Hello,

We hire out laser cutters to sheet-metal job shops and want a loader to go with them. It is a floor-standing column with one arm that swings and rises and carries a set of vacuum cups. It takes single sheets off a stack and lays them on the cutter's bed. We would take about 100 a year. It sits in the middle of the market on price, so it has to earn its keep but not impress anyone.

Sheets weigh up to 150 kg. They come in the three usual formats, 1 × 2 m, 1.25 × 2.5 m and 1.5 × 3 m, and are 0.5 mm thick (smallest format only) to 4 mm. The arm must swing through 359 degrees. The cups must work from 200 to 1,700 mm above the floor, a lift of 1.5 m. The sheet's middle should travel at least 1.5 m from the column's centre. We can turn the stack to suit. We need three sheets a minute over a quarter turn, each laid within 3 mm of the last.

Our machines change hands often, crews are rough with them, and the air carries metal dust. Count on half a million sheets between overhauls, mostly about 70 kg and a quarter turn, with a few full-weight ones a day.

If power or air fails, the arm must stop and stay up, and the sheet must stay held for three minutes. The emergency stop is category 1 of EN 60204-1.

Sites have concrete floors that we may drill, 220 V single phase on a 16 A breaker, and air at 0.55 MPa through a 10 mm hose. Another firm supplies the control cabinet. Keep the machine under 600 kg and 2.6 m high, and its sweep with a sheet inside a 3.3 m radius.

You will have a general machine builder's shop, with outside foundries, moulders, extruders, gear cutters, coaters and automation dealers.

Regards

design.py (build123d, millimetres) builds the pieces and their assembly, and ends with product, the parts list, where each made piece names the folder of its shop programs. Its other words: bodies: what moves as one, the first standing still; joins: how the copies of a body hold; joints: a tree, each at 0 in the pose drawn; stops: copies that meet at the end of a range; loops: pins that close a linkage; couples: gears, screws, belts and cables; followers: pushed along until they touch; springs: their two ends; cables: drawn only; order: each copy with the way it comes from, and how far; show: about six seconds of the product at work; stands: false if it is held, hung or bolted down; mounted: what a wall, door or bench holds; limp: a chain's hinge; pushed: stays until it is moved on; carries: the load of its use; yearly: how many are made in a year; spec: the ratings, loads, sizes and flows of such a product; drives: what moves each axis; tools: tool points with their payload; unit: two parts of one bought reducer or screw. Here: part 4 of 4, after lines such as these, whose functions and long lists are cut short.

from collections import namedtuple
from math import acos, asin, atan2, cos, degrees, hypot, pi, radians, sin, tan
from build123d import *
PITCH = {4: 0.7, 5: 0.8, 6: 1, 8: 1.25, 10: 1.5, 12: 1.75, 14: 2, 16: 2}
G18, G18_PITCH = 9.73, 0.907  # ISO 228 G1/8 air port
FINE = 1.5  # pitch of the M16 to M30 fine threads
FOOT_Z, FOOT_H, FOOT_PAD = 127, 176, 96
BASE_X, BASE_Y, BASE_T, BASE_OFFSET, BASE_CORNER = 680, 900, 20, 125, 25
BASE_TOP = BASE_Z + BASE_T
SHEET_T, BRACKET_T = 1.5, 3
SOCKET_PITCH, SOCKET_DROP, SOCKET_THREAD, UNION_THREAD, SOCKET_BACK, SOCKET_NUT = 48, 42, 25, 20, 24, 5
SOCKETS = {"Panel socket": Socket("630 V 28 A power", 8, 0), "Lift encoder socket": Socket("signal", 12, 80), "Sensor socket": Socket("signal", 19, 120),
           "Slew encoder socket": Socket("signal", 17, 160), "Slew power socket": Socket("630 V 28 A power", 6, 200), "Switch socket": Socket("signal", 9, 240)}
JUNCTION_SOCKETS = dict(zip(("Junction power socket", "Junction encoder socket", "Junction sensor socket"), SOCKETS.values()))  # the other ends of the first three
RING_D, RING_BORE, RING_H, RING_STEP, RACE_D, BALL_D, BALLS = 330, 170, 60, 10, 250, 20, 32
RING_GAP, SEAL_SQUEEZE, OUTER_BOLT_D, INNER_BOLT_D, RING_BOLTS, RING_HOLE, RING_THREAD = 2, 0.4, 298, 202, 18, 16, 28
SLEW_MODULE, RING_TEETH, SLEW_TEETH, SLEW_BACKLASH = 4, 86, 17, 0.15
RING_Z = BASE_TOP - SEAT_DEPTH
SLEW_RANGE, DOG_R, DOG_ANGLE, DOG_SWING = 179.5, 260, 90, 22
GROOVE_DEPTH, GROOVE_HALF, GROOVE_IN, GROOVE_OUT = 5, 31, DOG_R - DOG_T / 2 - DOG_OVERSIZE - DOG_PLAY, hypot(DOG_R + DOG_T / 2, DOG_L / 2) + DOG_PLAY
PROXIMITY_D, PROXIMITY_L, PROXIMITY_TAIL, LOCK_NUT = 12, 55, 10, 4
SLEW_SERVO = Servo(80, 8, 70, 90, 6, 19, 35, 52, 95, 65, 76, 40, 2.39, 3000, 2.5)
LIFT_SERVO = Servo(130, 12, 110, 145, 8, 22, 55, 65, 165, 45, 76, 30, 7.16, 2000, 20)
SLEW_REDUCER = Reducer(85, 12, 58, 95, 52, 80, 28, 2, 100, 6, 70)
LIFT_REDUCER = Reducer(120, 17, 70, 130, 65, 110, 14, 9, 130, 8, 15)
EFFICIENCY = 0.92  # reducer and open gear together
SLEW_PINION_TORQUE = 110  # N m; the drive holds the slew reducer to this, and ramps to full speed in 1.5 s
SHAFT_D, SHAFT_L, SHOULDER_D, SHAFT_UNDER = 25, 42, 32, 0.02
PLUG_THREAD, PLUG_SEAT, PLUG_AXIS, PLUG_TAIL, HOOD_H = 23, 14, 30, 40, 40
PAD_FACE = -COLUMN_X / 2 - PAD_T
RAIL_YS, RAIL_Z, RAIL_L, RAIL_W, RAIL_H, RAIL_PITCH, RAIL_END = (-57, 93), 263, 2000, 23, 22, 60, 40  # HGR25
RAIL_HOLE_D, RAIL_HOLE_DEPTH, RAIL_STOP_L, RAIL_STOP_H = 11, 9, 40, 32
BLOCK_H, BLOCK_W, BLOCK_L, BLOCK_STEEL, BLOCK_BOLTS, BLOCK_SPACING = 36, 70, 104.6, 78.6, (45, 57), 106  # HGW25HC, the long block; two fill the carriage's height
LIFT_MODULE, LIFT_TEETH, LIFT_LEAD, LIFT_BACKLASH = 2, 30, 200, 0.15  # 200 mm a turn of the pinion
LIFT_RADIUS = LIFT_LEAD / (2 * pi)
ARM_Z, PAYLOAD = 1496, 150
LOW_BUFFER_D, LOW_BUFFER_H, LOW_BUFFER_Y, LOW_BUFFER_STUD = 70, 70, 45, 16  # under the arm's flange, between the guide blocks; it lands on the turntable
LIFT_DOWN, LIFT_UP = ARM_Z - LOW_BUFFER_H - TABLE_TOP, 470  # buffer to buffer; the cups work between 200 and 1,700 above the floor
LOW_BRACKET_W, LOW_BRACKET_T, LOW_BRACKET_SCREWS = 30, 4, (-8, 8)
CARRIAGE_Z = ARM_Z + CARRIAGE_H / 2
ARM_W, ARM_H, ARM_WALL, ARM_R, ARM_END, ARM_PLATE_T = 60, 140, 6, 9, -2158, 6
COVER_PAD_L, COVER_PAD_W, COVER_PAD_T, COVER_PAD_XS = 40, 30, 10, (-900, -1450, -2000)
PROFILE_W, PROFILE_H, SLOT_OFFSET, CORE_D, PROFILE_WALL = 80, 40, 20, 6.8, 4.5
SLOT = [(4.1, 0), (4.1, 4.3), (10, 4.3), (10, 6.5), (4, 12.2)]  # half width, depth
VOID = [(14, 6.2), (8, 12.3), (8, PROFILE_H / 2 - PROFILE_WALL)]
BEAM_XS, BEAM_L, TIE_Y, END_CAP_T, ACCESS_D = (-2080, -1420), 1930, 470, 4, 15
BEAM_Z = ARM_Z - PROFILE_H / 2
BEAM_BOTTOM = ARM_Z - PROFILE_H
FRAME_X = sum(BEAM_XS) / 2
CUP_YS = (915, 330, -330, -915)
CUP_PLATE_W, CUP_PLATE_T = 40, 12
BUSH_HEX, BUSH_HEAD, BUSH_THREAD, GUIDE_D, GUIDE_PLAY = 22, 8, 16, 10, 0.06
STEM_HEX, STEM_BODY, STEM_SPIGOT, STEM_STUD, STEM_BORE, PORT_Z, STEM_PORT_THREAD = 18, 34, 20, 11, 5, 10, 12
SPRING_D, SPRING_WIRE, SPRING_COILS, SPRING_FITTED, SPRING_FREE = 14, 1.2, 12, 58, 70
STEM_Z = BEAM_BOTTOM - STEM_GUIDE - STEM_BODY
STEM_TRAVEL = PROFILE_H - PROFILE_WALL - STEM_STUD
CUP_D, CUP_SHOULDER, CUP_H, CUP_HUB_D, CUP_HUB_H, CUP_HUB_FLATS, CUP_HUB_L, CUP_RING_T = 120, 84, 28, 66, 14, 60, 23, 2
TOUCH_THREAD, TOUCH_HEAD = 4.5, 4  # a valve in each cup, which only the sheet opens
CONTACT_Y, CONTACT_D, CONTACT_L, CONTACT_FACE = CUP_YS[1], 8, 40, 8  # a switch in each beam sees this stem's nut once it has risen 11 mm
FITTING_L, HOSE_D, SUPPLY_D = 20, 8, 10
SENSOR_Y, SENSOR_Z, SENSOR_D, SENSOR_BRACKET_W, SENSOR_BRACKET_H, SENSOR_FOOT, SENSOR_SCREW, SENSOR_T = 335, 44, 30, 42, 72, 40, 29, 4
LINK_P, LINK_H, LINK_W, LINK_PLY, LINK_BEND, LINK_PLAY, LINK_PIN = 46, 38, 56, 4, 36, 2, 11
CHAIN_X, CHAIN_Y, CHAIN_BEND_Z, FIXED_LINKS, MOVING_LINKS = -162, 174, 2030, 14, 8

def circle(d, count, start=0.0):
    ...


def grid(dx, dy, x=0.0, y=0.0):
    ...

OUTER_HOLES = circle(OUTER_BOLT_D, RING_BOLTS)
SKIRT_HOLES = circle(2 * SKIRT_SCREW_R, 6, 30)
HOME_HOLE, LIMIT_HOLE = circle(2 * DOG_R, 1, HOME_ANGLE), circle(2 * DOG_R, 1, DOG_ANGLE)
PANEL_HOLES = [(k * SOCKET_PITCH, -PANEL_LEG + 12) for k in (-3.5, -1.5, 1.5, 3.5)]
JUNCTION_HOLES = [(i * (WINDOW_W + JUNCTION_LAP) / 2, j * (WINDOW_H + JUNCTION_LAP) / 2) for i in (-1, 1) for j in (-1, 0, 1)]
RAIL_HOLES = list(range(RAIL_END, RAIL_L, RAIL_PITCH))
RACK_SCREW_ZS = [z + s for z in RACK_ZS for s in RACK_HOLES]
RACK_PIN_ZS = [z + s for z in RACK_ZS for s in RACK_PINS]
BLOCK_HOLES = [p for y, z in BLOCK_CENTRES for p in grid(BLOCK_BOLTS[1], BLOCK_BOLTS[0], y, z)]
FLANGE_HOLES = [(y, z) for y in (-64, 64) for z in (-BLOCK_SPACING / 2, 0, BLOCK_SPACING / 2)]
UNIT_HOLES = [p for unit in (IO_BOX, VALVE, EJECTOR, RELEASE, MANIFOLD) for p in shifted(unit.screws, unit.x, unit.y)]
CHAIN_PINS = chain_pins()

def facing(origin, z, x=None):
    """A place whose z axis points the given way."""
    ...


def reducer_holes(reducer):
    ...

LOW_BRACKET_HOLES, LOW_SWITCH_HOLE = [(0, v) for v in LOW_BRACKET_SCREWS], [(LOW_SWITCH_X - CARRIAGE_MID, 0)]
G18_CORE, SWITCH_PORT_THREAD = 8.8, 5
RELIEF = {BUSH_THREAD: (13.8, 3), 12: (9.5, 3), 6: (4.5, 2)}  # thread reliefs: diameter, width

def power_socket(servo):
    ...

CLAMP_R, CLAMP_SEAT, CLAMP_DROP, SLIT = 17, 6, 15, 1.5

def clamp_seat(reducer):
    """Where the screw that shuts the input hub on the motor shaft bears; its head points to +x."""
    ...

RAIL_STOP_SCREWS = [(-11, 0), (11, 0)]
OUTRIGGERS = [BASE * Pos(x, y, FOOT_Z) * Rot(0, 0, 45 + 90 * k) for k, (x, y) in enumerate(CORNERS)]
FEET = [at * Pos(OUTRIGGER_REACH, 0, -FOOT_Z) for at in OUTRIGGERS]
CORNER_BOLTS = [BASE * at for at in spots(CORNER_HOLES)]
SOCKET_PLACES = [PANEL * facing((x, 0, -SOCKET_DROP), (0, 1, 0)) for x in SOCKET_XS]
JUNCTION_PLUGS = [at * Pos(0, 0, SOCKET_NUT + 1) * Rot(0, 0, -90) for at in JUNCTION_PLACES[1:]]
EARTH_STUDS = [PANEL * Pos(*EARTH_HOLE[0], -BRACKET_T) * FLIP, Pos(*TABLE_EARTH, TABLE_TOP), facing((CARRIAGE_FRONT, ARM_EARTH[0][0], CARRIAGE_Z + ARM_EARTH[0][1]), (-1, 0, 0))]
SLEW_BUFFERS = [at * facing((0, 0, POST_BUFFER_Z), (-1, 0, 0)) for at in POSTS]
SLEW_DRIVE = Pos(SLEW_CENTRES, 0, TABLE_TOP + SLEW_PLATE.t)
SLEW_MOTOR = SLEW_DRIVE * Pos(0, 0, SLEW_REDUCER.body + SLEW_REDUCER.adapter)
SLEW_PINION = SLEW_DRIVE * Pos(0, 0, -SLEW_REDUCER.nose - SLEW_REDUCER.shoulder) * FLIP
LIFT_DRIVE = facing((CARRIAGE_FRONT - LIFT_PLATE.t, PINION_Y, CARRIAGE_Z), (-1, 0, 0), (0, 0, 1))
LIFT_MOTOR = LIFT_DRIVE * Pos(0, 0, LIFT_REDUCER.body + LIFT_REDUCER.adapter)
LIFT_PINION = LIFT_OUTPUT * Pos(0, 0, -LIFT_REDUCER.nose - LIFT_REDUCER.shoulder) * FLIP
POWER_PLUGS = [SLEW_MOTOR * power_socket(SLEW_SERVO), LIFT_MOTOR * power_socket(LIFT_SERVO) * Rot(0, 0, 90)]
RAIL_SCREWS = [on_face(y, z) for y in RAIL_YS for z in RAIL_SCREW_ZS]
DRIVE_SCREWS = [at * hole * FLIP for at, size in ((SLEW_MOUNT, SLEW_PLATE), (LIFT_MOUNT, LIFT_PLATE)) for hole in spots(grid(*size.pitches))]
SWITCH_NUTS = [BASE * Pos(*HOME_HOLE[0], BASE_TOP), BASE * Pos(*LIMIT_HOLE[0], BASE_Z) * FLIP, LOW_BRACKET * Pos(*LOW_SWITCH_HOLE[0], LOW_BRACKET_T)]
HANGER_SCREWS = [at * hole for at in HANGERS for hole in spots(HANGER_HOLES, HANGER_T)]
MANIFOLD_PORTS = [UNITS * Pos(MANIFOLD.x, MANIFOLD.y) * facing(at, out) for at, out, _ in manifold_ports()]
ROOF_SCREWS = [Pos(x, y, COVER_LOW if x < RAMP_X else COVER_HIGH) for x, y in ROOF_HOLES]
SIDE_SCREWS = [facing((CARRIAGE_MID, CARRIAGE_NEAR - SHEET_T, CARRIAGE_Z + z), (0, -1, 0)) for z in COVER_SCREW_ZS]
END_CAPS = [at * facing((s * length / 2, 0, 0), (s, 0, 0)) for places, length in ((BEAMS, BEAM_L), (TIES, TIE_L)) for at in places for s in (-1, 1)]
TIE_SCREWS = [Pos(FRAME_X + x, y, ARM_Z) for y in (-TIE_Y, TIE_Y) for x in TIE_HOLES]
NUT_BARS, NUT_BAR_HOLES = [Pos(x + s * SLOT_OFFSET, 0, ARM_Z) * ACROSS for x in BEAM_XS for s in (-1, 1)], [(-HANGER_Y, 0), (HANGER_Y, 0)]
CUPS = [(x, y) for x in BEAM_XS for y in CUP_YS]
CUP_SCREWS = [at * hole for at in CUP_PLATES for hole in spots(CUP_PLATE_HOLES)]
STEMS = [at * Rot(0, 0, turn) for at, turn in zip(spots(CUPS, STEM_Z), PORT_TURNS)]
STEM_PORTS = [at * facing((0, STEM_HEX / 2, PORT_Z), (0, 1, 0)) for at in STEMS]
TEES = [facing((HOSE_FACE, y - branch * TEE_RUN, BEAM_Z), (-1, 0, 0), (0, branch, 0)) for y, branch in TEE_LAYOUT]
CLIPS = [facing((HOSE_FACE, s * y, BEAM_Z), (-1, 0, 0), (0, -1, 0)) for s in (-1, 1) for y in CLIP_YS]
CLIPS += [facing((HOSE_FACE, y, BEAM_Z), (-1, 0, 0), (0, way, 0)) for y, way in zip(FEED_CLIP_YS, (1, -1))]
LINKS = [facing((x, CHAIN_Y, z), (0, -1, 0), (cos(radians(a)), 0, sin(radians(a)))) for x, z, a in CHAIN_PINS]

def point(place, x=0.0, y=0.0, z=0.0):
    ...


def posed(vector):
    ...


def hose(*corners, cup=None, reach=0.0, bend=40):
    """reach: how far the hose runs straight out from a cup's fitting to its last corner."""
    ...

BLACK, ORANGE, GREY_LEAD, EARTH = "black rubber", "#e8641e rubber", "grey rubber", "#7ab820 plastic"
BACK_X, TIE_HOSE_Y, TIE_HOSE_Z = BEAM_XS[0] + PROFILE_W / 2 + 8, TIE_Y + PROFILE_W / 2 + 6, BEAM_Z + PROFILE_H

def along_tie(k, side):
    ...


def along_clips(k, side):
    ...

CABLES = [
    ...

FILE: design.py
    hose(*along_tie(5, 1), (BACK_X, 900, BEAM_Z), point(STEM_PORTS[0], z=110) + (0, 0, 120), cup=0, reach=110),
    hose(*along_clips(5, 1), cup=4, reach=112, bend=26),
]

# ---- The product ----
COPIES = {
    "Outrigger": len(OUTRIGGERS), "Corner post": len(OUTRIGGERS), "Levelling foot": len(FEET), "Foot nut": 2 * len(FEET), "Skirt screw": len(SKIRT_HOLES), "Panel screw": len(PANEL_HOLES),
    **dict.fromkeys(("Outrigger washer", "Outrigger screw", "Outrigger nut"), len(CORNER_BOLTS)),
    "Socket nut": len(SOCKETS) + len(JUNCTION_PLUGS), "Junction screw": len(JUNCTION_HOLES), "Home switch nut": len(SWITCH_NUTS), "Power plug": len(POWER_PLUGS) + 1,
    "Outer ring screw": RING_BOLTS, "Inner ring screw": RING_BOLTS, "Rail screw": len(RAIL_SCREWS), "Rail cap": len(RAIL_SCREWS), "Rack screw": len(RACK_SCREW_ZS), "Rack dowel": len(RACK_PIN_ZS),
    **dict.fromkeys(("Slew ring seal", "Pinion key", "Pinion retainer", "Pinion screw", "Hub clamp screw", "Encoder plug", "Lifting eye", "Rail pad", "Rail", "Rail stop screw", "Rack", "Lug screw",
                     "Skirt", "Skirt flange", "Bundle clamp", "Bundle clamp nut", "Air inlet", "Air inlet nut", "Air pressure switch screw", "Slew stop post", "Slew buffer", "Grease nipple", "Chain cable grip", "Low switch screw",
                     "Top switch screw", "Guard spacer", "Guard screw", "Arm dowel", "Arm gusset", "Tank elbow", "Cup beam", "Tie beam", "Contact switch", "Contact switch nut", "Sensor nut", "Chain bracket"), 2),
    "Earth stud": len(EARTH_STUDS), "Drive plate washer": len(DRIVE_SCREWS), "Drive plate screw": len(DRIVE_SCREWS),
    **dict.fromkeys(("Stop post screw", "Bundle clamp screw", "Chain end nut", "Slew reducer screw", "Slew motor screw", "Lift reducer screw", "Lift motor screw", "Guide block", "Frame hanger", "Slot nut bar",
                     "Reflector", "Chain bracket screw", "Chain end screw"), 4),
    **dict.fromkeys(("Cup plate", "Guide bush", "Cup stem", "Stem spring", "Stem washer", "Stem nut", "Cup sealing ring", "Cup hub", "Cup lip", "Cup valve", "Stem fitting"), len(CUPS)),
    "Block screw": len(BLOCK_HOLES), "Arm washer": len(FLANGE_HOLES), "Arm screw": len(FLANGE_HOLES), "Cover pad": len(COVER_PAD_XS), "Unit screw": len(UNIT_HOLES), "Manifold fitting": 3,
    "Cover screw": len(ROOF_SCREWS + SIDE_SCREWS), "End cap": len(END_CAPS), "Slot nut M8": len(TIE_SCREWS), "Slot nut M6": len(CUP_SCREWS) + 1, "Slot nut M4": len(TEES + CLIPS),
    "Tie screw": len(TIE_SCREWS), "Hanger screw": len(HANGER_SCREWS), "Cup plate screw": len(CUP_SCREWS), "Hose tee": len(TEES), "Tee screw": len(TEES), "Hose clip": len(CLIPS), "Clip screw": len(CLIPS),
    "Chain link": len(LINKS) - 1, "Chain pin": 2 * len(LINKS),
}


def every(*pieces):
    return [f"{piece}-{k + 1}" for piece in pieces for k in range(COPIES.get(piece, 1))]


def half(k, *pieces):
    """The first half of each piece's copies, which are on the body nearer the floor, or the second."""
    return [copy for piece in pieces for copy in every(piece)[k * COPIES[piece] // 2:(k + 1) * COPIES[piece] // 2]]


def made(name, material, finish, **more):
    return {name: {"folder": name.lower().replace(" ", "_"), "material": material, "finish": finish, **more}}


def bought(name, what, finish, material=None, grams=None, threads=None):
    facts = {"bought": what, "finish": finish, "material": material, "grams": grams, "threads": threads}
    return {name: {key: value for key, value in facts.items() if value}}


def thread(male, d, z0, z1, at=((0, 0),), pitch=None, place=Location()):
    return [{"male": male, "d": d, "pitch": pitch or PITCH[d], "from": list(point(place, x, y, z0)), "to": list(point(place, x, y, z1))} for x, y in at]


def drive_set(axis, servo, reducer, watts, grams, rotor="", bearings=""):
    motor = f"AC servo motor 220 V {watts} W, {servo.torque} N m, {servo.rpm} rpm, {servo.flange} flange{rotor}, absolute encoder, 24 V {servo.holds} N m spring brake"
    gearbox, top, back = f"planetary reducer {reducer.ratio}:1, frame {reducer.size}{bearings}", reducer.body + reducer.adapter, servo.length + servo.brake + servo.cap_h
    end = -reducer.nose - reducer.shoulder - SHAFT_L
    return {
        **bought(f"{axis} motor stator", motor, "black paint", "steel", grams[0], thread(True, PLUG_THREAD, 0, PLUG_SEAT, pitch=1, place=power_socket(servo))),
        **bought(f"{axis} motor rotor", motor, "steel", "steel", grams[1]),
        **bought(f"{axis} motor encoder", motor, "#e0242a plastic", "PA6-GF30", grams[2], thread(True, PLUG_THREAD, back, back + PLUG_SEAT, pitch=1)),
        **bought(f"{axis} motor brake", motor, "black paint", "steel", grams[7]),
        **bought(f"{axis} reducer case", gearbox, "#8c857a paint", "steel", grams[3], thread(False, reducer.screw, 0, reducer.flange, reducer_holes(reducer))),
        **bought(f"{axis} reducer adapter", gearbox, "black paint", "aluminium", grams[4], thread(False, servo.screw, top, top - 18, circle(servo.circle, 4, 45))),
        **bought(f"{axis} reducer input", gearbox, "steel", "steel", grams[5], thread(False, 5, -CLAMP_SEAT - SLIT / 2, -24, place=clamp_seat(reducer))),
        **bought(f"{axis} reducer output", gearbox, "steel", "steel", grams[6], thread(False, 8, end, end + 19)),
    }


def sockets(inserts, contacts, coupling=()):
    threads = thread(True, SOCKET_THREAD, -BRACKET_T, SOCKET_NUT + 1, pitch=FINE) + list(coupling)
    return {name: bought(name, f"M23 {kind} panel connector, {poles} {contacts}, keyed at {coding} degrees, rear-mounted, closed at the back by a cable gland", "nickel", "brass", 70, threads)[name]
            for name, (kind, poles, coding) in inserts.items()}


def put(copies, way=(0, 0, 1), travel=100):
    return {"put": every(copies) if isinstance(copies, str) else copies, "from": posed(way), "travel": travel}


def aside(name, steps, way=(0, 0, 1), travel=100):
    return [{"group": name, "steps": steps}, put([f"@{name}"], way, travel)]


def first(*copies):
    return {"put": list(copies)}


def socket_steps(k, out):
    """The connectors of the panel under the base (0) or of the junction plate (1)."""
    nuts, back = every("Socket nut"), tuple(-v for v in out)
    return [put(every(*(JUNCTION_SOCKETS if k else SOCKETS)), back, 40), put(nuts[len(SOCKETS):] if k else nuts[:len(SOCKETS)], out, 30),
            put([f"Air inlet-{k + 1}"], out, 40), put([f"Air inlet nut-{k + 1}"], back, 30)]


def axis_of(place):
    return tuple(place.z_axis.direction)


def pinion_steps(k, pinion_name, place):
    out = axis_of(place)
    return [put([f"Pinion key-{k}"], tuple(place.x_axis.direction), 20), put(pinion_name, out, 60), put([f"Pinion retainer-{k}"], out, 30), put([f"Pinion screw-{k}"], out, 40)]


def cup_steps(k):
    return [{"group": f"holder {k}", "steps": [
        first(f"Cup plate-{k}"), put([f"Guide bush-{k}"], DOWN, 30), put([f"Stem spring-{k}"], DOWN, 30), put([f"Cup stem-{k}"], DOWN, 110),
        put([f"Stem washer-{k}"], TOP, 20), put([f"Stem nut-{k}"], TOP, 20)]}, put([f"@holder {k}"], DOWN, 40)]


def link_steps(k, copy):
    return [put([copy], LINKS[k].x_axis.direction, LINK_P), put([f"Chain pin-{2 * k + 1}"], NEAR, 15), put([f"Chain pin-{2 * k + 2}"], FAR, 15)]


def lifting(start, end):
    """The arm goes from one depth to another, counted in pairs of chain links; with each pair the chain's bend rolls on by one pin."""
    way, pins = 1 if end > start else -1, range(BENT_PINS[0] - STACK_DEPTH, BENT_PINS[-1] + 1)
    return [{"move": {"lift": -2 * LINK_P * n, **{f"link {pin}": LINK_BEND * ((pin + n in BENT_PINS) - (pin in BENT_PINS)) for pin in pins}}, "seconds": 0.14, "steady": True}
            for n in range(start + way, end + way, way)]


BENT_PINS, STACK_DEPTH, BED_DEPTH, BED_SLEW = range(FIXED_LINKS + 1, FIXED_LINKS + 1 + 180 // LINK_BEND), 9, 5, 120
TOP, DOWN, OUT, BACK, NEAR, FAR = (0, 0, 1), (0, 0, -1), (-1, 0, 0), (1, 0, 0), (0, -1, 0), (0, 1, 0)
STEEL, STRONG_STEEL, SHEET, ALUMINIUM, PROFILE = "mild steel S235", "structural steel S355", "steel DC01", "aluminium 6061-T6", "aluminium 6063-T6"
WHITE, GREY, DARK, ZINC, OXIDE, NYLON = "#f2f2f5 paint", "#5e5658 paint", "#34363c paint", "zinc steel", "blackened steel", "black plastic"
SLEW_RING = "four-point ball slewing ring 011.20.250, 86 teeth of module 4, outer ring tapped, greased through its face"
GUIDE, CHAIN = "linear guide HGR25 x 2000 with long HGW25HC blocks, 42 kN dynamic, 69 kN static", "cable chain 28 x 40, pitch 46, with snap-open bars, end brackets and cable grips"
PROXIMITY, BUFFER = "inductive proximity switch M12, 24 V PNP, 4 mm", "polyurethane buffer 25 x 29, M6 stud"
CUP, PHOTO_EYE = "flat vacuum cup 120, silicone on an aluminium hub", "photoelectric sensor M30, 24 V PNP"
SLEW_RATIO = RING_TEETH / SLEW_TEETH
LIFT_GAIN = LIFT_REDUCER.ratio * EFFICIENCY * 1000 / LIFT_RADIUS
NUMBERS = range(1, len(CUPS) + 1)
SHARED = ("Drive plate washer", "Drive plate screw", "Chain bracket screw", "Chain end screw", "Chain end nut")
COLUMN_WELDS = every("Turntable", "Column cap", "Rail pad", "Rack pad", "Stop block", "Low switch cam", "Chain pad")
ARM_WELDS = every("Arm flange", "Arm end plate", "Arm gusset", "Frame hanger", "Cover pad", "Valve plate")
SLEW_GEARBOX, LIFT_GEARBOX = (every(*(f"{axis} reducer {part}" for part in ("case", "adapter", "input", "output"))) for axis in ("Slew", "Lift"))
# Cap screws are grade 10.9 or 12.9 when black, and 8.8 when bright. The pinion screws, slew lug, hanger screws, guide bushes, cup hubs and cup valves go in with thread locker.
# The hanger screws pull on the lips of the cup beams' slots, and are tightened to 10 N m only.
BLACK_SCREWS = {"Outrigger screw": "M12x55", "Panel screw": "M6x12", "Outer ring screw": "M14x40", "Inner ring screw": "M14x65", "Slew lug": "M12x16", "Stop post screw": "M10x30", "Drive plate screw": "M10x30",
                "Slew reducer screw": "M6x16", "Slew motor screw": "M6x20", "Rail screw": "M6x25", "Rack screw": "M6x30", "Block screw": "M8x20", "Lug screw": "M8x20", "Top switch screw": "M4x20",
                "Lift reducer screw": "M8x20", "Lift motor screw": "M8x25", "Hub clamp screw": "M5x20", "Arm screw": "M16x40", "Sensor bracket screw": "M6x12", "Chain bracket screw": "M6x12"}
BRIGHT_SCREWS = {"Earth stud": "M6x12", "Bundle clamp screw": "M6x65", "Air pressure switch screw": "M6x70", "Junction screw": "M6x12", "Low switch screw": "M4x12", "Guard screw": "M5x55", "Unit screw": "M4x30", "Tie screw": "M8x16", "Hanger screw": "M8x60",
                 "Cup plate screw": "M6x16", "Tee screw": "M4x16", "Clip screw": "M4x12"}

product = {
    "name": "Column suction-cup sheet loader",
    "yearly": 100,
    "pieces": {
        **made("Base plate", STEEL, WHITE, threads=thread(False, PROXIMITY_D, 0, BASE_T, HOME_HOLE, pitch=1) + thread(False, PROXIMITY_D, 0, BASE_T - GROOVE_DEPTH, LIMIT_HOLE, pitch=1)),
        **made("Slew dog", STRONG_STEEL, ZINC), **made("Slew stop post", STEEL, OXIDE), **made("Junction plate", STEEL, ZINC),
        **made("Low switch bracket", STEEL, OXIDE, threads=thread(False, PROXIMITY_D, 0, LOW_BRACKET_T, LOW_SWITCH_HOLE, pitch=1)),
        **made("Outrigger", STRONG_STEEL, WHITE), **made("Corner post", STEEL, WHITE), **made("Skirt", SHEET, DARK), **made("Skirt flange", STEEL, DARK),
        **made("Connector panel", STEEL, ZINC), **made("Turntable", STEEL, WHITE), **made("Slew drive plate", STEEL, WHITE), **made("Lift drive plate", STEEL, GREY),
        **made("Slew pinion", "case-hardening steel 16MnCr5", "steel"), **made("Lift pinion", "case-hardening steel 16MnCr5", "steel"), **made("Pinion retainer", "steel C45", OXIDE),
        **made("Column tube", STEEL, WHITE), **made("Column cap", STEEL, WHITE), **made("Rail pad", STRONG_STEEL, WHITE), **made("Rack pad", STRONG_STEEL, WHITE),
        **made("Stop block", STEEL, WHITE), **made("Low switch cam", STEEL, WHITE), **made("Chain pad", STEEL, WHITE), **made("Chain bracket", STEEL, ZINC),
        **made("Carriage plate", STEEL, GREY), **made("Buffer lug", STEEL, OXIDE), **made("Guard band", SHEET, GREY), **made("Guard back", SHEET, GREY), **made("Guard spacer", STEEL, ZINC),
        **made("Arm flange", STEEL, WHITE), **made("Arm tube", STEEL, WHITE), **made("Arm end plate", STEEL, WHITE), **made("Arm gusset", STEEL, WHITE),
        **made("Frame hanger", STEEL, WHITE), **made("Cover pad", STEEL, WHITE), **made("Valve plate", STEEL, WHITE), **made("Vacuum manifold", ALUMINIUM, "aluminium"),
        **made("Cover roof", SHEET, GREY), **made("Cover near side", SHEET, GREY), **made("Cover far side", SHEET, GREY), **made("Motor housing", SHEET, GREY),
        **made("Cup beam", PROFILE, "aluminium", threads=thread(False, CONTACT_D, VOID[0][0], PROFILE_W / 2 - SLOT[-1][1], pitch=1, place=facing((CONTACT_Y, 0, 0), (0, -1, 0)))),
        **made("Tie beam", PROFILE, "aluminium"), **made("Sensor bracket", STRONG_STEEL, ZINC),
        **made("Cup plate", ALUMINIUM, "aluminium", threads=thread(False, BUSH_THREAD, 0, CUP_PLATE_T, pitch=FINE)),
        **made("Guide bush", "brass C360", "nickel", threads=thread(True, BUSH_THREAD, RELIEF[BUSH_THREAD][1], CUP_PLATE_T, pitch=FINE)),
        **made("Cup stem", "alloy steel 42CrMo4", "nickel"), **made("Stem spring", "stainless steel 304", "stainless steel"),
        **{name: {"bought": f"ISO4762 {size}", "finish": finish} for screws, finish in ((BLACK_SCREWS, OXIDE), (BRIGHT_SCREWS, ZINC)) for name, size in screws.items()},
        **bought("Skirt screw", "ISO7380 M5x12", ZINC), **bought("Cover screw", "ISO7380 M5x10", ZINC), **bought("Chain end screw", "ISO7380 M5x16", ZINC), **bought("Chain end nut", "ISO7040 M5", ZINC),
        **bought("Pinion screw", "ISO10642 M8x25", OXIDE), **bought("Rail stop screw", "ISO4026 M6x10", OXIDE), **bought("Rack dowel", "ISO2338 6x28", "steel"),
        **bought("Outrigger washer", "ISO7089 M12", ZINC), **bought("Drive plate washer", "ISO7089 M10", OXIDE), **bought("Arm washer", "ISO7089 M16", ZINC), **bought("Stem washer", "ISO7089 M6", ZINC), **bought("Arm dowel", "ISO2338 10x30", "steel"),
        **bought("Outrigger nut", "ISO4032 M12", OXIDE), **bought("Foot nut", "ISO4032 M16", ZINC), **bought("Bundle clamp nut", "ISO4032 M6", ZINC), **bought("Stem nut", "ISO7040 M6", ZINC),
        **bought("Socket nut", "lock nut M25x1.5", "nickel", "brass", 11, thread(False, SOCKET_THREAD, 0, SOCKET_NUT, pitch=FINE)),
        **bought("Air inlet nut", "lock nut M20x1.5", "nickel", "brass", 8, thread(False, UNION_THREAD, 0, SOCKET_NUT, pitch=FINE)),
        **bought("Home switch nut", "lock nut M12x1", "nickel", "brass", 4, thread(False, PROXIMITY_D, 0, LOCK_NUT, pitch=1)),
        **bought("Contact switch nut", "lock nut M8x1", "nickel", "brass", 3, thread(False, CONTACT_D, 0, LOCK_NUT, pitch=1)),
        **bought("Slot nut bar", "T-slot bar 130 long with two M8, slot 8", ZINC, "steel", 105, thread(False, 8, -1.5, -11, NUT_BAR_HOLES)),
        **bought("Sensor nut", "lock nut M30x1.5", "chrome", "brass", 18, thread(False, SENSOR_D, 0, 5, pitch=FINE)),
        **{f"Slot nut M{d}": bought("nut", f"T-slot nut M{d}, slot 8", ZINC, "steel", 15, thread(False, d, -1.5, -11))["nut"] for d in (4, 6, 8)},
        **bought("Levelling foot", "levelling foot M16x140 with anchor holes, stem of class 8.8", "chrome", "steel", 850, thread(True, 16, 36, FOOT_H)),
        **bought("Lifting eye", "eye bolt DIN 580 M16", ZINC, "steel", 300, thread(True, 16, 0, -27)),
        **bought("Pinion key", "parallel key DIN 6885 A 8x7x32", "steel", "steel", 13),
        **bought("Grease nipple", "grease nipple DIN 71412 A M6", ZINC, "steel", 3, thread(True, 6, 0, -5.5)),
        **bought("Slew ring gear", SLEW_RING, "steel", "steel", 14300, thread(False, 14, 0, RING_THREAD, OUTER_HOLES)), **bought("Slew ring inner", SLEW_RING, "steel", "steel", 8200),
        **bought("Slew ring balls", SLEW_RING, "steel", "steel", 1100), **bought("Slew ring seal", SLEW_RING, BLACK, "rubber NBR", 8),
        **drive_set("Slew", SLEW_SERVO, SLEW_REDUCER, 750, (1700, 1200, 200, 2500, 700, 300, 900, 900), ", high-inertia rotor", ", taper roller output for 5.5 kN across the shaft"),
        **drive_set("Lift", LIFT_SERVO, LIFT_REDUCER, 1500, (5600, 2200, 300, 4600, 1500, 400, 1600, 1800), bearings=", taper roller output for 6.7 kN across the shaft"),
        **bought("Power plug", "M23 servo power plug, angled and keyed, 630 V 28 A", NYLON, "zinc", 120, thread(False, PLUG_THREAD, 3, PLUG_SEAT, pitch=1)),
        **bought("Encoder plug", "M23 encoder plug, keyed, with hood", "grey plastic", "PA6-GF30", 90, thread(False, PLUG_THREAD, 0, PLUG_SEAT, pitch=1)),
        **sockets(SOCKETS, "pins"), **sockets(JUNCTION_SOCKETS, "female contacts", thread(True, PLUG_THREAD, SOCKET_NUT + 1, SOCKET_NUT + 1 + PLUG_SEAT, pitch=1)),
        **{name: bought(name, f"M23 signal plug, angled, {poles} poles, keyed at {coding} degrees", NYLON, "zinc", 100, thread(False, PLUG_THREAD, 3, PLUG_SEAT, pitch=1))[name]
           for name, (_, poles, coding) in (("Junction encoder plug", SOCKETS["Lift encoder socket"]), ("Junction sensor plug", SOCKETS["Sensor socket"]))},
        **bought("Air pressure switch", "in-line pressure switch for 10 mm hose, 24 V PNP, opens below 0.4 MPa", "aluminium", "aluminium", 180),
        **bought("Air inlet", "push-in bulkhead union for 10 mm hose", "nickel", "brass", 50, thread(True, UNION_THREAD, 0, -16, pitch=FINE)),
        **{name: bought(name, PROXIMITY + contact, "nickel", "brass", 30, thread(True, PROXIMITY_D, 0, PROXIMITY_L, pitch=1))[name]
           for name, contact in (("Home switch", ""), ("Slew limit switch", ""), ("Low limit switch", ", NC"))},
        **bought("Contact switch", "inductive proximity switch M8, 24 V PNP, 4 mm", "nickel", "brass", 15, thread(True, CONTACT_D, 0, CONTACT_L, pitch=1)),
        **bought("Top limit switch", "inductive block switch, 24 V PNP NC, 8 mm", "#4f8a5c plastic", "PBT-GF30", 25),
        **bought("Frame sensor", PHOTO_EYE, "chrome", "brass", 90, thread(True, SENSOR_D, -18, 16, pitch=FINE)), **bought("Frame sensor tail", PHOTO_EYE, NYLON, "PBT-GF30", 15),
        **bought("Rail", GUIDE, "#8a7d76 steel", "steel", 6400), **bought("Guide block", GUIDE, "steel", "steel", 800, thread(False, 8, BLOCK_H, BLOCK_H - 14, grid(*BLOCK_BOLTS))),
        **bought("Rail cap", "rail bolt cap C6", "#1f7a44 plastic", "acetal (POM)", 0.3),
        **bought("Rail stop", "clamp-on end stop for size 25 rail", "steel", "steel", 150, thread(False, 6, RAIL_STOP_H, RAIL_H, RAIL_STOP_SCREWS)),
        **bought("Rack", "helical rack, module 2, 24 x 24, cut to 960 and drilled at 120, left hand, hardened", "#5a5450 steel", "steel C45", 3900),
        **bought("Top buffer", BUFFER, "#eeeae0 plastic", "TPU", 20, thread(True, 6, 0, -10)), **bought("Slew buffer", BUFFER, "#eeeae0 plastic", "TPU", 20, thread(True, 6, 0, -10)),
        **bought("Low buffer", "rubber buffer 70 x 70, 70 Shore A, on a steel plate with an M10 stud", BLACK, "rubber NR", 400, thread(True, 10, 0, -LOW_BUFFER_STUD)),
        **bought("Grommet", "open grommet for a 50 mm hole", BLACK, "rubber EPDM", 12), **bought("Bore grommet", "open grommet sleeve for a 120 mm hole", BLACK, "rubber EPDM", 55),
        **bought("Bundle clamp", "split clamp block for seven cables", NYLON, "PP", 90),
        **bought("Sensor box", "eight-port M8 sensor and valve box, 24 V 2 A", "yellow plastic", "PBT-GF30", 150),
        **bought("Air valve", "double 3/2 solenoid valve 24 V 3 W, ejector normally open, release normally shut", "aluminium", "aluminium", 380),
        **bought("Vacuum ejector", "multi-stage vacuum ejector -85 kPa, 340 l/min, with check valve, filter and silencer", NYLON, "aluminium", 420),
        **bought("Release valve", "air-piloted 3/2 vacuum valve with blow-off, open to the vacuum at rest", "aluminium", "aluminium", 180),
        **bought("Tank elbow", "push-in swivel elbow G1/8 for 8 mm hose", "nickel", "brass", 18, thread(True, G18, 0, -ARM_WALL, pitch=G18_PITCH)),
        **bought("Cup valve", "touch valve M12 for vacuum cups", "brass", "brass", 12, thread(True, 12, 0, -TOUCH_THREAD)),
        **bought("Vacuum switch", "vacuum switch G1/8, 24 V PNP", NYLON, "PBT-GF30", 30, thread(True, G18, 0, -SWITCH_PORT_THREAD, pitch=G18_PITCH)),

        **bought("Manifold fitting", "push-in fitting G1/8 for 8 mm hose", "nickel", "brass", 14, thread(True, G18, 0, -6, pitch=G18_PITCH)),
        **bought("Stem fitting", "push-in fitting M6 for 8 mm hose", "nickel", "brass", 12, thread(True, 6, 0, -5)),
        **bought("Hose tee", "push-in tee for 8 mm hose", NYLON, "PBT-GF30", 14), **bought("Hose clip", "P-clip for 8 mm hose", "white plastic", "PA6", 2),
        **bought("Cup hub", CUP, "aluminium", "aluminium", 180, thread(False, 12, 0, -CUP_HUB_L)), **bought("Cup lip", CUP, "#cfd6db rubber", "silicone", 95),
        **bought("Cup sealing ring", "hard polyamide sealing ring 12 x 18 x 2", "white plastic", "PA6", 0.3),
        **bought("End cap", "end cap for 40 x 80 profile, with ribbed pegs", NYLON, "PA6-GF30", 16),
        **bought("Reflector", "self-adhesive amber reflector 410 x 26", "#f2c21a plastic", "acrylic", 12),
        **bought("Chain link", CHAIN, NYLON, "PA6-GF30", 36), **bought("Chain pin", CHAIN, "#e8cf3a plastic", "acetal (POM)", 1),
        **bought("Chain fixed end", CHAIN, NYLON, "PA6-GF30", 55), **bought("Chain moving end", CHAIN, NYLON, "PA6-GF30", 55), **bought("Chain cable grip", CHAIN, BLACK, "TPE", 14),
    },
    "bodies": {
        "base": every("Base plate"),
        "column": COLUMN_WELDS + every(
            "Slew ring inner", "Slew ring balls", "Slew ring seal", "Inner ring screw", "Column tube", "Slew lug", "Grease nipple", "Slew drive plate", "Bore grommet",
            "Slew reducer case", "Slew reducer adapter", "Slew reducer screw", "Slew motor stator", "Slew motor brake", "Slew motor encoder", "Slew motor screw", "Lifting eye", "Rail", "Rail screw", "Rail cap",
            "Rail stop", "Rail stop screw", "Rack", "Rack screw", "Rack dowel", "Grommet", "Junction plate", "Junction screw", "Bundle clamp nut", "Junction encoder plug", "Junction sensor plug", *JUNCTION_SOCKETS, "Chain fixed end")
        + ["Power plug-1", "Power plug-3", "Encoder plug-1", "Chain bracket-1", "Chain pin-1", "Chain pin-2", "Chain cable grip-1", "Earth stud-2"] + half(0, *SHARED)
        + half(1, "Air inlet", "Air inlet nut", "Bundle clamp", "Bundle clamp screw") + every("Socket nut")[len(SOCKETS):],
        "arm": ARM_WELDS + every(
            "Guide block", "Carriage plate", "Block screw", "Buffer lug", "Lug screw", "Top buffer", "Top limit switch", "Top switch screw", "Low buffer", "Low switch bracket", "Low switch screw", "Low limit switch",
            "Lift drive plate", "Lift reducer case", "Lift reducer adapter", "Lift reducer screw", "Lift motor stator", "Lift motor brake", "Lift motor encoder", "Lift motor screw",
            "Guard band", "Guard back", "Guard spacer", "Guard screw", "Arm dowel", "Arm washer", "Arm screw", "Arm tube", "Sensor box", "Air valve", "Vacuum ejector", "Tank elbow", "Release valve",
            "Vacuum manifold", "Unit screw", "Manifold fitting", "Vacuum switch", "Cover roof", "Cover near side", "Cover far side", "Motor housing", "Cover screw", "Reflector",
            "Cup beam", "Tie beam", "End cap", "Slot nut M8", "Slot nut M6", "Slot nut M4", "Slot nut bar", "Tie screw", "Hanger screw", "Cup plate", "Cup plate screw", "Guide bush", "Stem spring",
            "Contact switch", "Contact switch nut", "Hose tee", "Tee screw", "Hose clip", "Clip screw", "Sensor bracket", "Sensor bracket screw", "Frame sensor", "Frame sensor tail", "Sensor nut", "Chain moving end")
        + ["Power plug-2", "Encoder plug-2", "Chain bracket-2", "Chain cable grip-2", "Earth stud-3", "Home switch nut-3"] + half(1, *SHARED),
        "slew dog": every("Slew dog"),
        **{f"{axis.lower()} pinion": [f"{axis} reducer output-1", f"{axis} pinion-1", f"Pinion key-{k}", f"Pinion retainer-{k}", f"Pinion screw-{k}"] for k, axis in ((1, "Slew"), (2, "Lift"))},
        **{f"{axis.lower()} rotor": [f"{axis} motor rotor-1", f"{axis} reducer input-1", f"Hub clamp screw-{k}"] for k, axis in ((1, "Slew"), (2, "Lift"))},
        **{f"cup {k}": [f"{piece}-{k}" for piece in ("Cup stem", "Stem washer", "Stem nut", "Cup sealing ring", "Cup hub", "Cup lip", "Cup valve", "Stem fitting")] for k in NUMBERS},
        **{f"link {k}": [f"Chain link-{k}", f"Chain pin-{2 * k + 1}", f"Chain pin-{2 * k + 2}"] for k in range(1, len(LINKS))},
    },
    "joins": [
        # MAG fillet welds on outriggers, column and arm, left as laid: 3 mm round each corner post's head, 6 mm all round the column's foot, 5 mm round its cap, and airtight round both ends of the arm's tube.
        # The tube's underside is flush with the flange's edge: that seam is a butt weld, dressed flat as the low buffer's seat.
        # TIG, dressed flush, on the sheet covers
        *[[copy, "Column tube-1", "weld"] for copy in COLUMN_WELDS], *[[copy, "Arm tube-1", "weld"] for copy in ARM_WELDS],
        *[[copy, "Arm flange-1", "weld"] for copy in every("Arm gusset")], *[[f"Skirt-{k}", f"Skirt flange-{k}", "weld"] for k in (1, 2)], ["Guard band-1", "Guard back-1", "weld"],
        *[[f"Corner post-{k}", f"Outrigger-{k}", "weld"] for k in range(1, len(OUTRIGGERS) + 1)],
        *[[copy, "Cover roof-1", "weld"] for copy in every("Cover near side", "Cover far side", "Motor housing")], ["Motor housing-1", "Cover near side-1", "weld"],
        *[[copy, f"Rail-{1 + k // len(RAIL_HOLES)}", "press"] for k, copy in enumerate(every("Rail cap"))],
        *[[copy, every("Cup beam", "Tie beam")[k // 2], "press"] for k, copy in enumerate(every("End cap"))],
        *[[copy, "Carriage plate-1", "press"] for copy in every("Arm dowel")], *[[copy, "Column tube-1", "snap"] for copy in every("Grommet")],
        *[[copy, "Rack pad-1", "press"] for copy in every("Rack dowel")], ["Bore grommet-1", "Turntable-1", "snap"],
        ["Slew pinion-1", "Slew reducer output-1", "press"],  # it slides on when warmed to 150 C
        *[[copy, every("Cover near side", "Cover far side")[k // 2], "glue"] for k, copy in enumerate(every("Reflector"))],
        *[[f"{axis} reducer input-1", f"{axis} motor rotor-1", "clamp"] for axis in ("Slew", "Lift")],
    ],
    "joints": [
        {"name": "slew", "type": "hinge", "on": "base", "moves": "column", "at": [0, 0, RING_Z + RING_H / 2], "axis": TOP, "range": [-SLEW_RANGE, SLEW_RANGE]},
        {"name": "slew dog", "type": "hinge", "on": "base", "moves": "slew dog", "at": [0, 0, BASE_TOP - GROOVE_DEPTH / 2], "axis": TOP, "range": [-DOG_SWING, DOG_SWING]},
        {"name": "lift", "type": "slide", "on": "column", "moves": "arm", "at": posed((PAD_FACE - RAIL_H / 2, RAIL_YS[0], CARRIAGE_Z)), "axis": TOP, "range": [-LIFT_DOWN, LIFT_UP]},
        {"name": "slew pinion", "type": "hinge", "on": "column", "moves": "slew pinion", "at": posed(SLEW_DRIVE.position), "axis": TOP},
        {"name": "slew rotor", "type": "hinge", "on": "column", "moves": "slew rotor", "at": posed(SLEW_MOTOR.position), "axis": TOP},
        {"name": "lift pinion", "type": "hinge", "on": "arm", "moves": "lift pinion", "at": posed(LIFT_DRIVE.position), "axis": posed(BACK)},
        {"name": "lift rotor", "type": "hinge", "on": "arm", "moves": "lift rotor", "at": posed(LIFT_MOTOR.position), "axis": posed(BACK)},
        *[{"name": f"cup {k}", "type": "slide", "on": "arm", "moves": f"cup {k}", "at": posed((x, y, BEAM_BOTTOM - CUP_PLATE_T)), "axis": TOP, "range": [0, STEM_TRAVEL]} for k, (x, y) in enumerate(CUPS, 1)],
        *[{"name": f"link {k}", "type": "hinge", "on": f"link {k - 1}" if k > 1 else "column", "moves": f"link {k}", "at": posed((x, CHAIN_Y, z)), "axis": posed(NEAR), "limp": True,
           "range": [-LINK_PLAY - LINK_BEND * (k in BENT_PINS), LINK_PLAY + LINK_BEND * (k not in BENT_PINS)]} for k, (x, z, _) in enumerate(CHAIN_PINS[:-1], 1)],
    ],
    "loops": [{"between": [f"link {len(LINKS) - 1}", "arm"], "at": posed(LINKS[-1].position), "axis": posed(NEAR)}],
    "couples": [
        {"follows": "slew pinion", "drive": "slew", "ratio": SLEW_RATIO, "between": ["Slew pinion-1", "Slew ring gear-1"]},
        {"follows": "slew rotor", "drive": "slew pinion", "ratio": SLEW_REDUCER.ratio, "between": ["Slew reducer input-1", "Slew reducer output-1"], "unit": True},
        {"follows": "lift pinion", "drive": "lift", "ratio": -360 / LIFT_LEAD, "between": ["Lift pinion-1", "Rack-2"]},
        {"follows": "lift rotor", "drive": "lift pinion", "ratio": LIFT_REDUCER.ratio, "between": ["Lift reducer input-1", "Lift reducer output-1"], "unit": True},
    ],
    "followers": [{"joint": "slew dog", "between": ["Slew dog-1", "Slew lug-1"], "pushed": True}],
    "drives": [
        {"joint": "slew", "by": ["Slew motor stator-1", "Slew motor rotor-1"], "rated": int(SLEW_PINION_TORQUE * SLEW_RATIO), "peak": int(2 * SLEW_PINION_TORQUE * SLEW_RATIO), "speed": 45, "brake": True},
        {"joint": "lift", "by": ["Lift motor stator-1", "Lift motor rotor-1"], "rated": int(LIFT_SERVO.torque * LIFT_GAIN), "peak": int(2 * LIFT_SERVO.torque * LIFT_GAIN), "speed": 417, "brake": True},
    ],  # the drives limit the peak to twice the rated torque, which is what the reducers bear
    # The sheet hangs on all eight cups; the tool point is their middle, put on the arm that carries them
    "tools": [{"on": "Arm tube-1", "at": posed((FRAME_X, 0, STEM_Z - CUP_RING_T - CUP_HUB_H - CUP_H)), "payload_kg": PAYLOAD}],
    "stops": [
        {"joint": "lift", "at": LIFT_UP, "between": ["Top buffer-1", "Stop block-1"]}, {"joint": "lift", "at": -LIFT_DOWN, "between": ["Low buffer-1", "Turntable-1"]},
        *[{"joint": "slew dog", "at": s * DOG_SWING, "between": ["Slew dog-1", copy]} for s, copy in zip((-1, 1), every("Slew buffer"))],
        *[{"joint": f"cup {k}", "at": 0, "between": [f"Stem washer-{k}", f"Guide bush-{k}"]} for k in NUMBERS],
        *[{"joint": f"cup {k}", "at": STEM_TRAVEL, "between": [f"Cup stem-{k}", f"Cup beam-{1 + (k - 1) // len(CUP_YS)}"]} for k in NUMBERS],
    ],
    "springs": [{"copy": f"Stem spring-{k}", "from": [f"cup {k}", posed((x, y, STEM_Z + STEM_BODY))], "to": ["arm", posed((x, y, STEM_Z + STEM_BODY + SPRING_FITTED))]} for k, (x, y) in enumerate(CUPS, 1)],
    "cables": CABLES,
    # The base lies on trestles until it has its feet. Cables and hoses are laid before the cover goes on; they have no step
    "order": [
        first("Base plate-1"),
        *[step for k in range(1, len(OUTRIGGERS) + 1) for step in aside(f"outrigger {k}", [first(f"Outrigger-{k}"), put([f"Corner post-{k}"], DOWN)], DOWN)],
        put("Outrigger washer"), put("Outrigger screw"), put("Outrigger nut", DOWN, 30),
        *aside("connectors", [first("Connector panel-1"), *socket_steps(0, axis_of(SOCKET_PLACES[0]))], DOWN, 40),
        put(every("Panel screw") + ["Earth stud-1"], DOWN, 25), put(["Bundle clamp-1"], DOWN, 20), put(half(0, "Bundle clamp screw"), DOWN, 70),
        put("Air pressure switch", DOWN, 20), put("Air pressure switch screw", DOWN, 75),
        put(every("Slew ring gear", "Slew ring inner", "Slew ring balls", "Slew ring seal")), put("Outer ring screw", DOWN, 60),
        *[step for k, at in enumerate(SLEW_BUFFERS, 1) for step in aside(f"post {k}", [first(f"Slew stop post-{k}"), put([f"Slew buffer-{k}"], axis_of(at), 20)])], put("Stop post screw", DOWN, 40),
        put("Home switch"), put(["Home switch nut-1"]), put("Slew limit switch", DOWN, 30), put(["Home switch nut-2"], DOWN, 60), put("Slew dog"),
        *aside("column", [first("Column tube-1"), put("Turntable", DOWN), put("Column cap"), put("Rail pad", OUT), put("Rack pad", OUT), put("Stop block", OUT), put(every("Chain pad", "Low switch cam"), FAR),
                          put("Slew lug", DOWN, 30), put("Lifting eye")]),
        put("Inner ring screw", DOWN), put("Bore grommet", DOWN, 150),
        *[step for k in range(1, len(FEET) + 1) for step in aside(f"foot {k}", [first(f"Levelling foot-{k}"), put([f"Foot nut-{k}"])], DOWN)], put(every("Foot nut")[len(FEET):]),
        put("Grommet", BACK, 30), put(every("Grease nipple") + ["Earth stud-2"], TOP, 20),
        *aside("junction", [first("Junction plate-1"), *socket_steps(1, BACK), put(["Bundle clamp-2"], OUT, 20), put(half(1, "Bundle clamp screw"), OUT, 70), put("Bundle clamp nut", BACK, 15)], BACK, 80),
        put("Junction screw", BACK, 20), put(["Power plug-3"] + every("Junction encoder plug", "Junction sensor plug"), BACK, 30),
        *aside("slew drive", [first("Slew drive plate-1"), put(SLEW_GEARBOX), put("Slew reducer screw", DOWN, 30), *pinion_steps(1, "Slew pinion", SLEW_PINION)], TOP, 120),
        put(half(0, "Drive plate washer")), put(half(0, "Drive plate screw")), put(every("Slew motor stator", "Slew motor rotor", "Slew motor brake", "Slew motor encoder")), put("Slew motor screw"), put(["Hub clamp screw-1"], BACK),
        put(["Power plug-1"], FAR, 30), put(["Encoder plug-1"]),
        *[step for k, side in ((1, 1), (2, -1)) for step in (
            {"group": f"skirt {k}", "steps": [first(f"Skirt flange-{k}"), put([f"Skirt-{k}"])]}, {"put": [f"@skirt {k}"], "path": [[0, 58 * side, 0], [0, 0, 100]]})], put("Skirt screw"),
        put("Rail", OUT), put("Rail screw", OUT, 40), put("Rail cap", OUT, 20), put(["Rack-1"], OUT), put(["Rack-2"], OUT), put("Rack screw", OUT, 40), put("Rack dowel", OUT, 40),
        put("Guide block", TOP, 800), put("Rail stop"), put("Rail stop screw", OUT, 20),
        *aside("carriage", [first("Carriage plate-1"), put("Arm dowel", OUT, 40), put("Buffer lug", BACK), put("Lug screw", OUT, 40), put("Top buffer")], OUT),
        put("Block screw", OUT, 40), put("Top limit switch"), put("Top switch screw"), put(["Earth stud-3"], OUT, 20),
        put("Low switch bracket", FAR), put("Low switch screw", FAR, 30), put("Low limit switch", FAR, 30), put(["Home switch nut-3"], FAR, 70),
        *aside("guard", [first("Guard band-1"), put("Guard back", BACK), put("Guard spacer", OUT)], BACK), put("Guard screw", BACK),
        *aside("arm", [first("Arm tube-1"), put("Arm flange", BACK), put("Arm end plate", OUT), put("Arm gusset"), put(["Frame hanger-1", "Frame hanger-3"], FAR),
                       put(["Frame hanger-2", "Frame hanger-4"], NEAR), put("Cover pad"), put("Valve plate", FAR)], OUT),
        put("Arm washer", OUT, 30), put("Arm screw", OUT, 60), put("Low buffer", DOWN, 30), put("Tank elbow", FAR, 30),
        {"group": "lift drive", "steps": [first("Lift drive plate-1"), put(LIFT_GEARBOX, OUT), put("Lift reducer screw", BACK, 50), *pinion_steps(2, "Lift pinion", LIFT_PINION)]},
        {"put": ["@lift drive"], "path": [posed((0, -5, 0)), posed((-100, 0, 0))]}, put(half(1, "Drive plate washer"), OUT, 20), put(half(1, "Drive plate screw"), OUT, 40),
        put(every("Lift motor stator", "Lift motor rotor", "Lift motor brake", "Lift motor encoder"), OUT), put("Lift motor screw", OUT, 40), put(["Hub clamp screw-2"]),
        {"put": ["Power plug-2"], "path": [posed((0, 13, 0)), [0, 0, 120]]}, put(["Encoder plug-2"], OUT, 30),
        *aside("manifold", [first("Vacuum manifold-1"), *[put([copy], axis_of(at), 20) for copy, at in zip(every("Manifold fitting", "Vacuum switch"), MANIFOLD_PORTS)]], FAR),
        put(every("Sensor box", "Air valve", "Vacuum ejector", "Release valve"), FAR), put("Unit screw", FAR, 50),
        *aside("frame", [
            first("Cup beam-1"), put(["Cup beam-2"]), put(every("Slot nut M8", "Slot nut M6", "Slot nut M4", "Slot nut bar"), FAR, BEAM_L), put("Tie beam"), put("Tie screw"),
            *[put([copy], axis_of(at), 20) for copy, at in zip(every("End cap"), END_CAPS)],
            *[step for k in NUMBERS for step in cup_steps(k)], put("Cup plate screw", DOWN, 30),
            put("Cup sealing ring", DOWN, 30), *[put([f"Cup hub-{k}", f"Cup lip-{k}"], DOWN, 30) for k in NUMBERS], put("Cup valve", DOWN, 30),
            *[put([copy], axis_of(at), 20) for copy, at in zip(every("Stem fitting"), STEM_PORTS)], put("Contact switch", BACK, 40), put("Contact switch nut", BACK, 30),
            put(every("Hose tee", "Hose clip"), OUT, 30), put(every("Tee screw", "Clip screw"), OUT, 30),
            put("Sensor bracket"), put("Sensor bracket screw"), put(every("Frame sensor", "Frame sensor tail"), NEAR, 40), put(["Sensor nut-1"], FAR, 25), put(["Sensor nut-2"], NEAR, 50)], DOWN),
        put("Hanger screw"),
        put("Chain bracket", FAR), put("Chain bracket screw", FAR, 30),
        *aside("chain", [first("Chain fixed end-1"), put(["Chain cable grip-1"], BACK, 40),
                         *[step for k, copy in enumerate(every("Chain link", "Chain moving end")) for step in link_steps(k, copy)], put(["Chain cable grip-2"], OUT, 40)], FAR),
        put(half(0, "Chain end screw"), BACK, 50), put(half(0, "Chain end nut"), OUT, 15), put(half(1, "Chain end screw"), OUT, 50), put(half(1, "Chain end nut"), BACK, 15),
        *aside("cover", [first("Cover roof-1"), put("Cover near side", NEAR), put("Cover far side", FAR), put("Motor housing", DOWN, 220)], TOP, 220),
        put(every("Cover screw")[:len(ROOF_SCREWS)]), put(every("Cover screw")[len(ROOF_SCREWS):], NEAR, 30),
        put(every("Reflector")[:2], NEAR, 20), put(every("Reflector")[2:], FAR, 20),
    ],
    "show": [
        *lifting(0, STACK_DEPTH), {"move": {f"cup {k}": 15 for k in NUMBERS}, "seconds": 0.25}, {"move": {f"cup {k}": 0 for k in NUMBERS}, "seconds": 0.25},
        *lifting(STACK_DEPTH, 2), {"move": {"slew": BED_SLEW}, "seconds": 1.3}, *lifting(2, BED_DEPTH),
        *lifting(BED_DEPTH, 0), {"move": {"slew": 0}, "seconds": 1.2},
    ],
    "carries": [{"on": every("Cup hub"), "newtons": round(PAYLOAD * 9.81)}],
    "stands": False,
    "mounted": every("Levelling foot"),  # two M10 anchors a foot, which the loaded arm needs, and each corner post's shims and M16 anchor belong to the floor and aren't drawn
    "spec": {
        "grams": 500000,
        "volts": 220, "watts": 2250,
        # Vacuum, 0.85 bar under the room: from a cup through its stem to the hose, and from both lines through the manifold
        "flows": [{"of": "air", "bar": 0.85, "in": posed(point(STEMS[0], z=1 - STEM_SPIGOT)), "out": posed(point(STEM_PORTS[0], z=FITTING_L - 2)), "bore": 3},
                  *[{"of": "air", "bar": 0.85, "in": posed(point(at, z=FITTING_L - 2)), "out": posed(point(MANIFOLD_PORTS[0], z=FITTING_L - 2)), "bore": 5} for at in MANIFOLD_PORTS[1:3]]],
    },
}
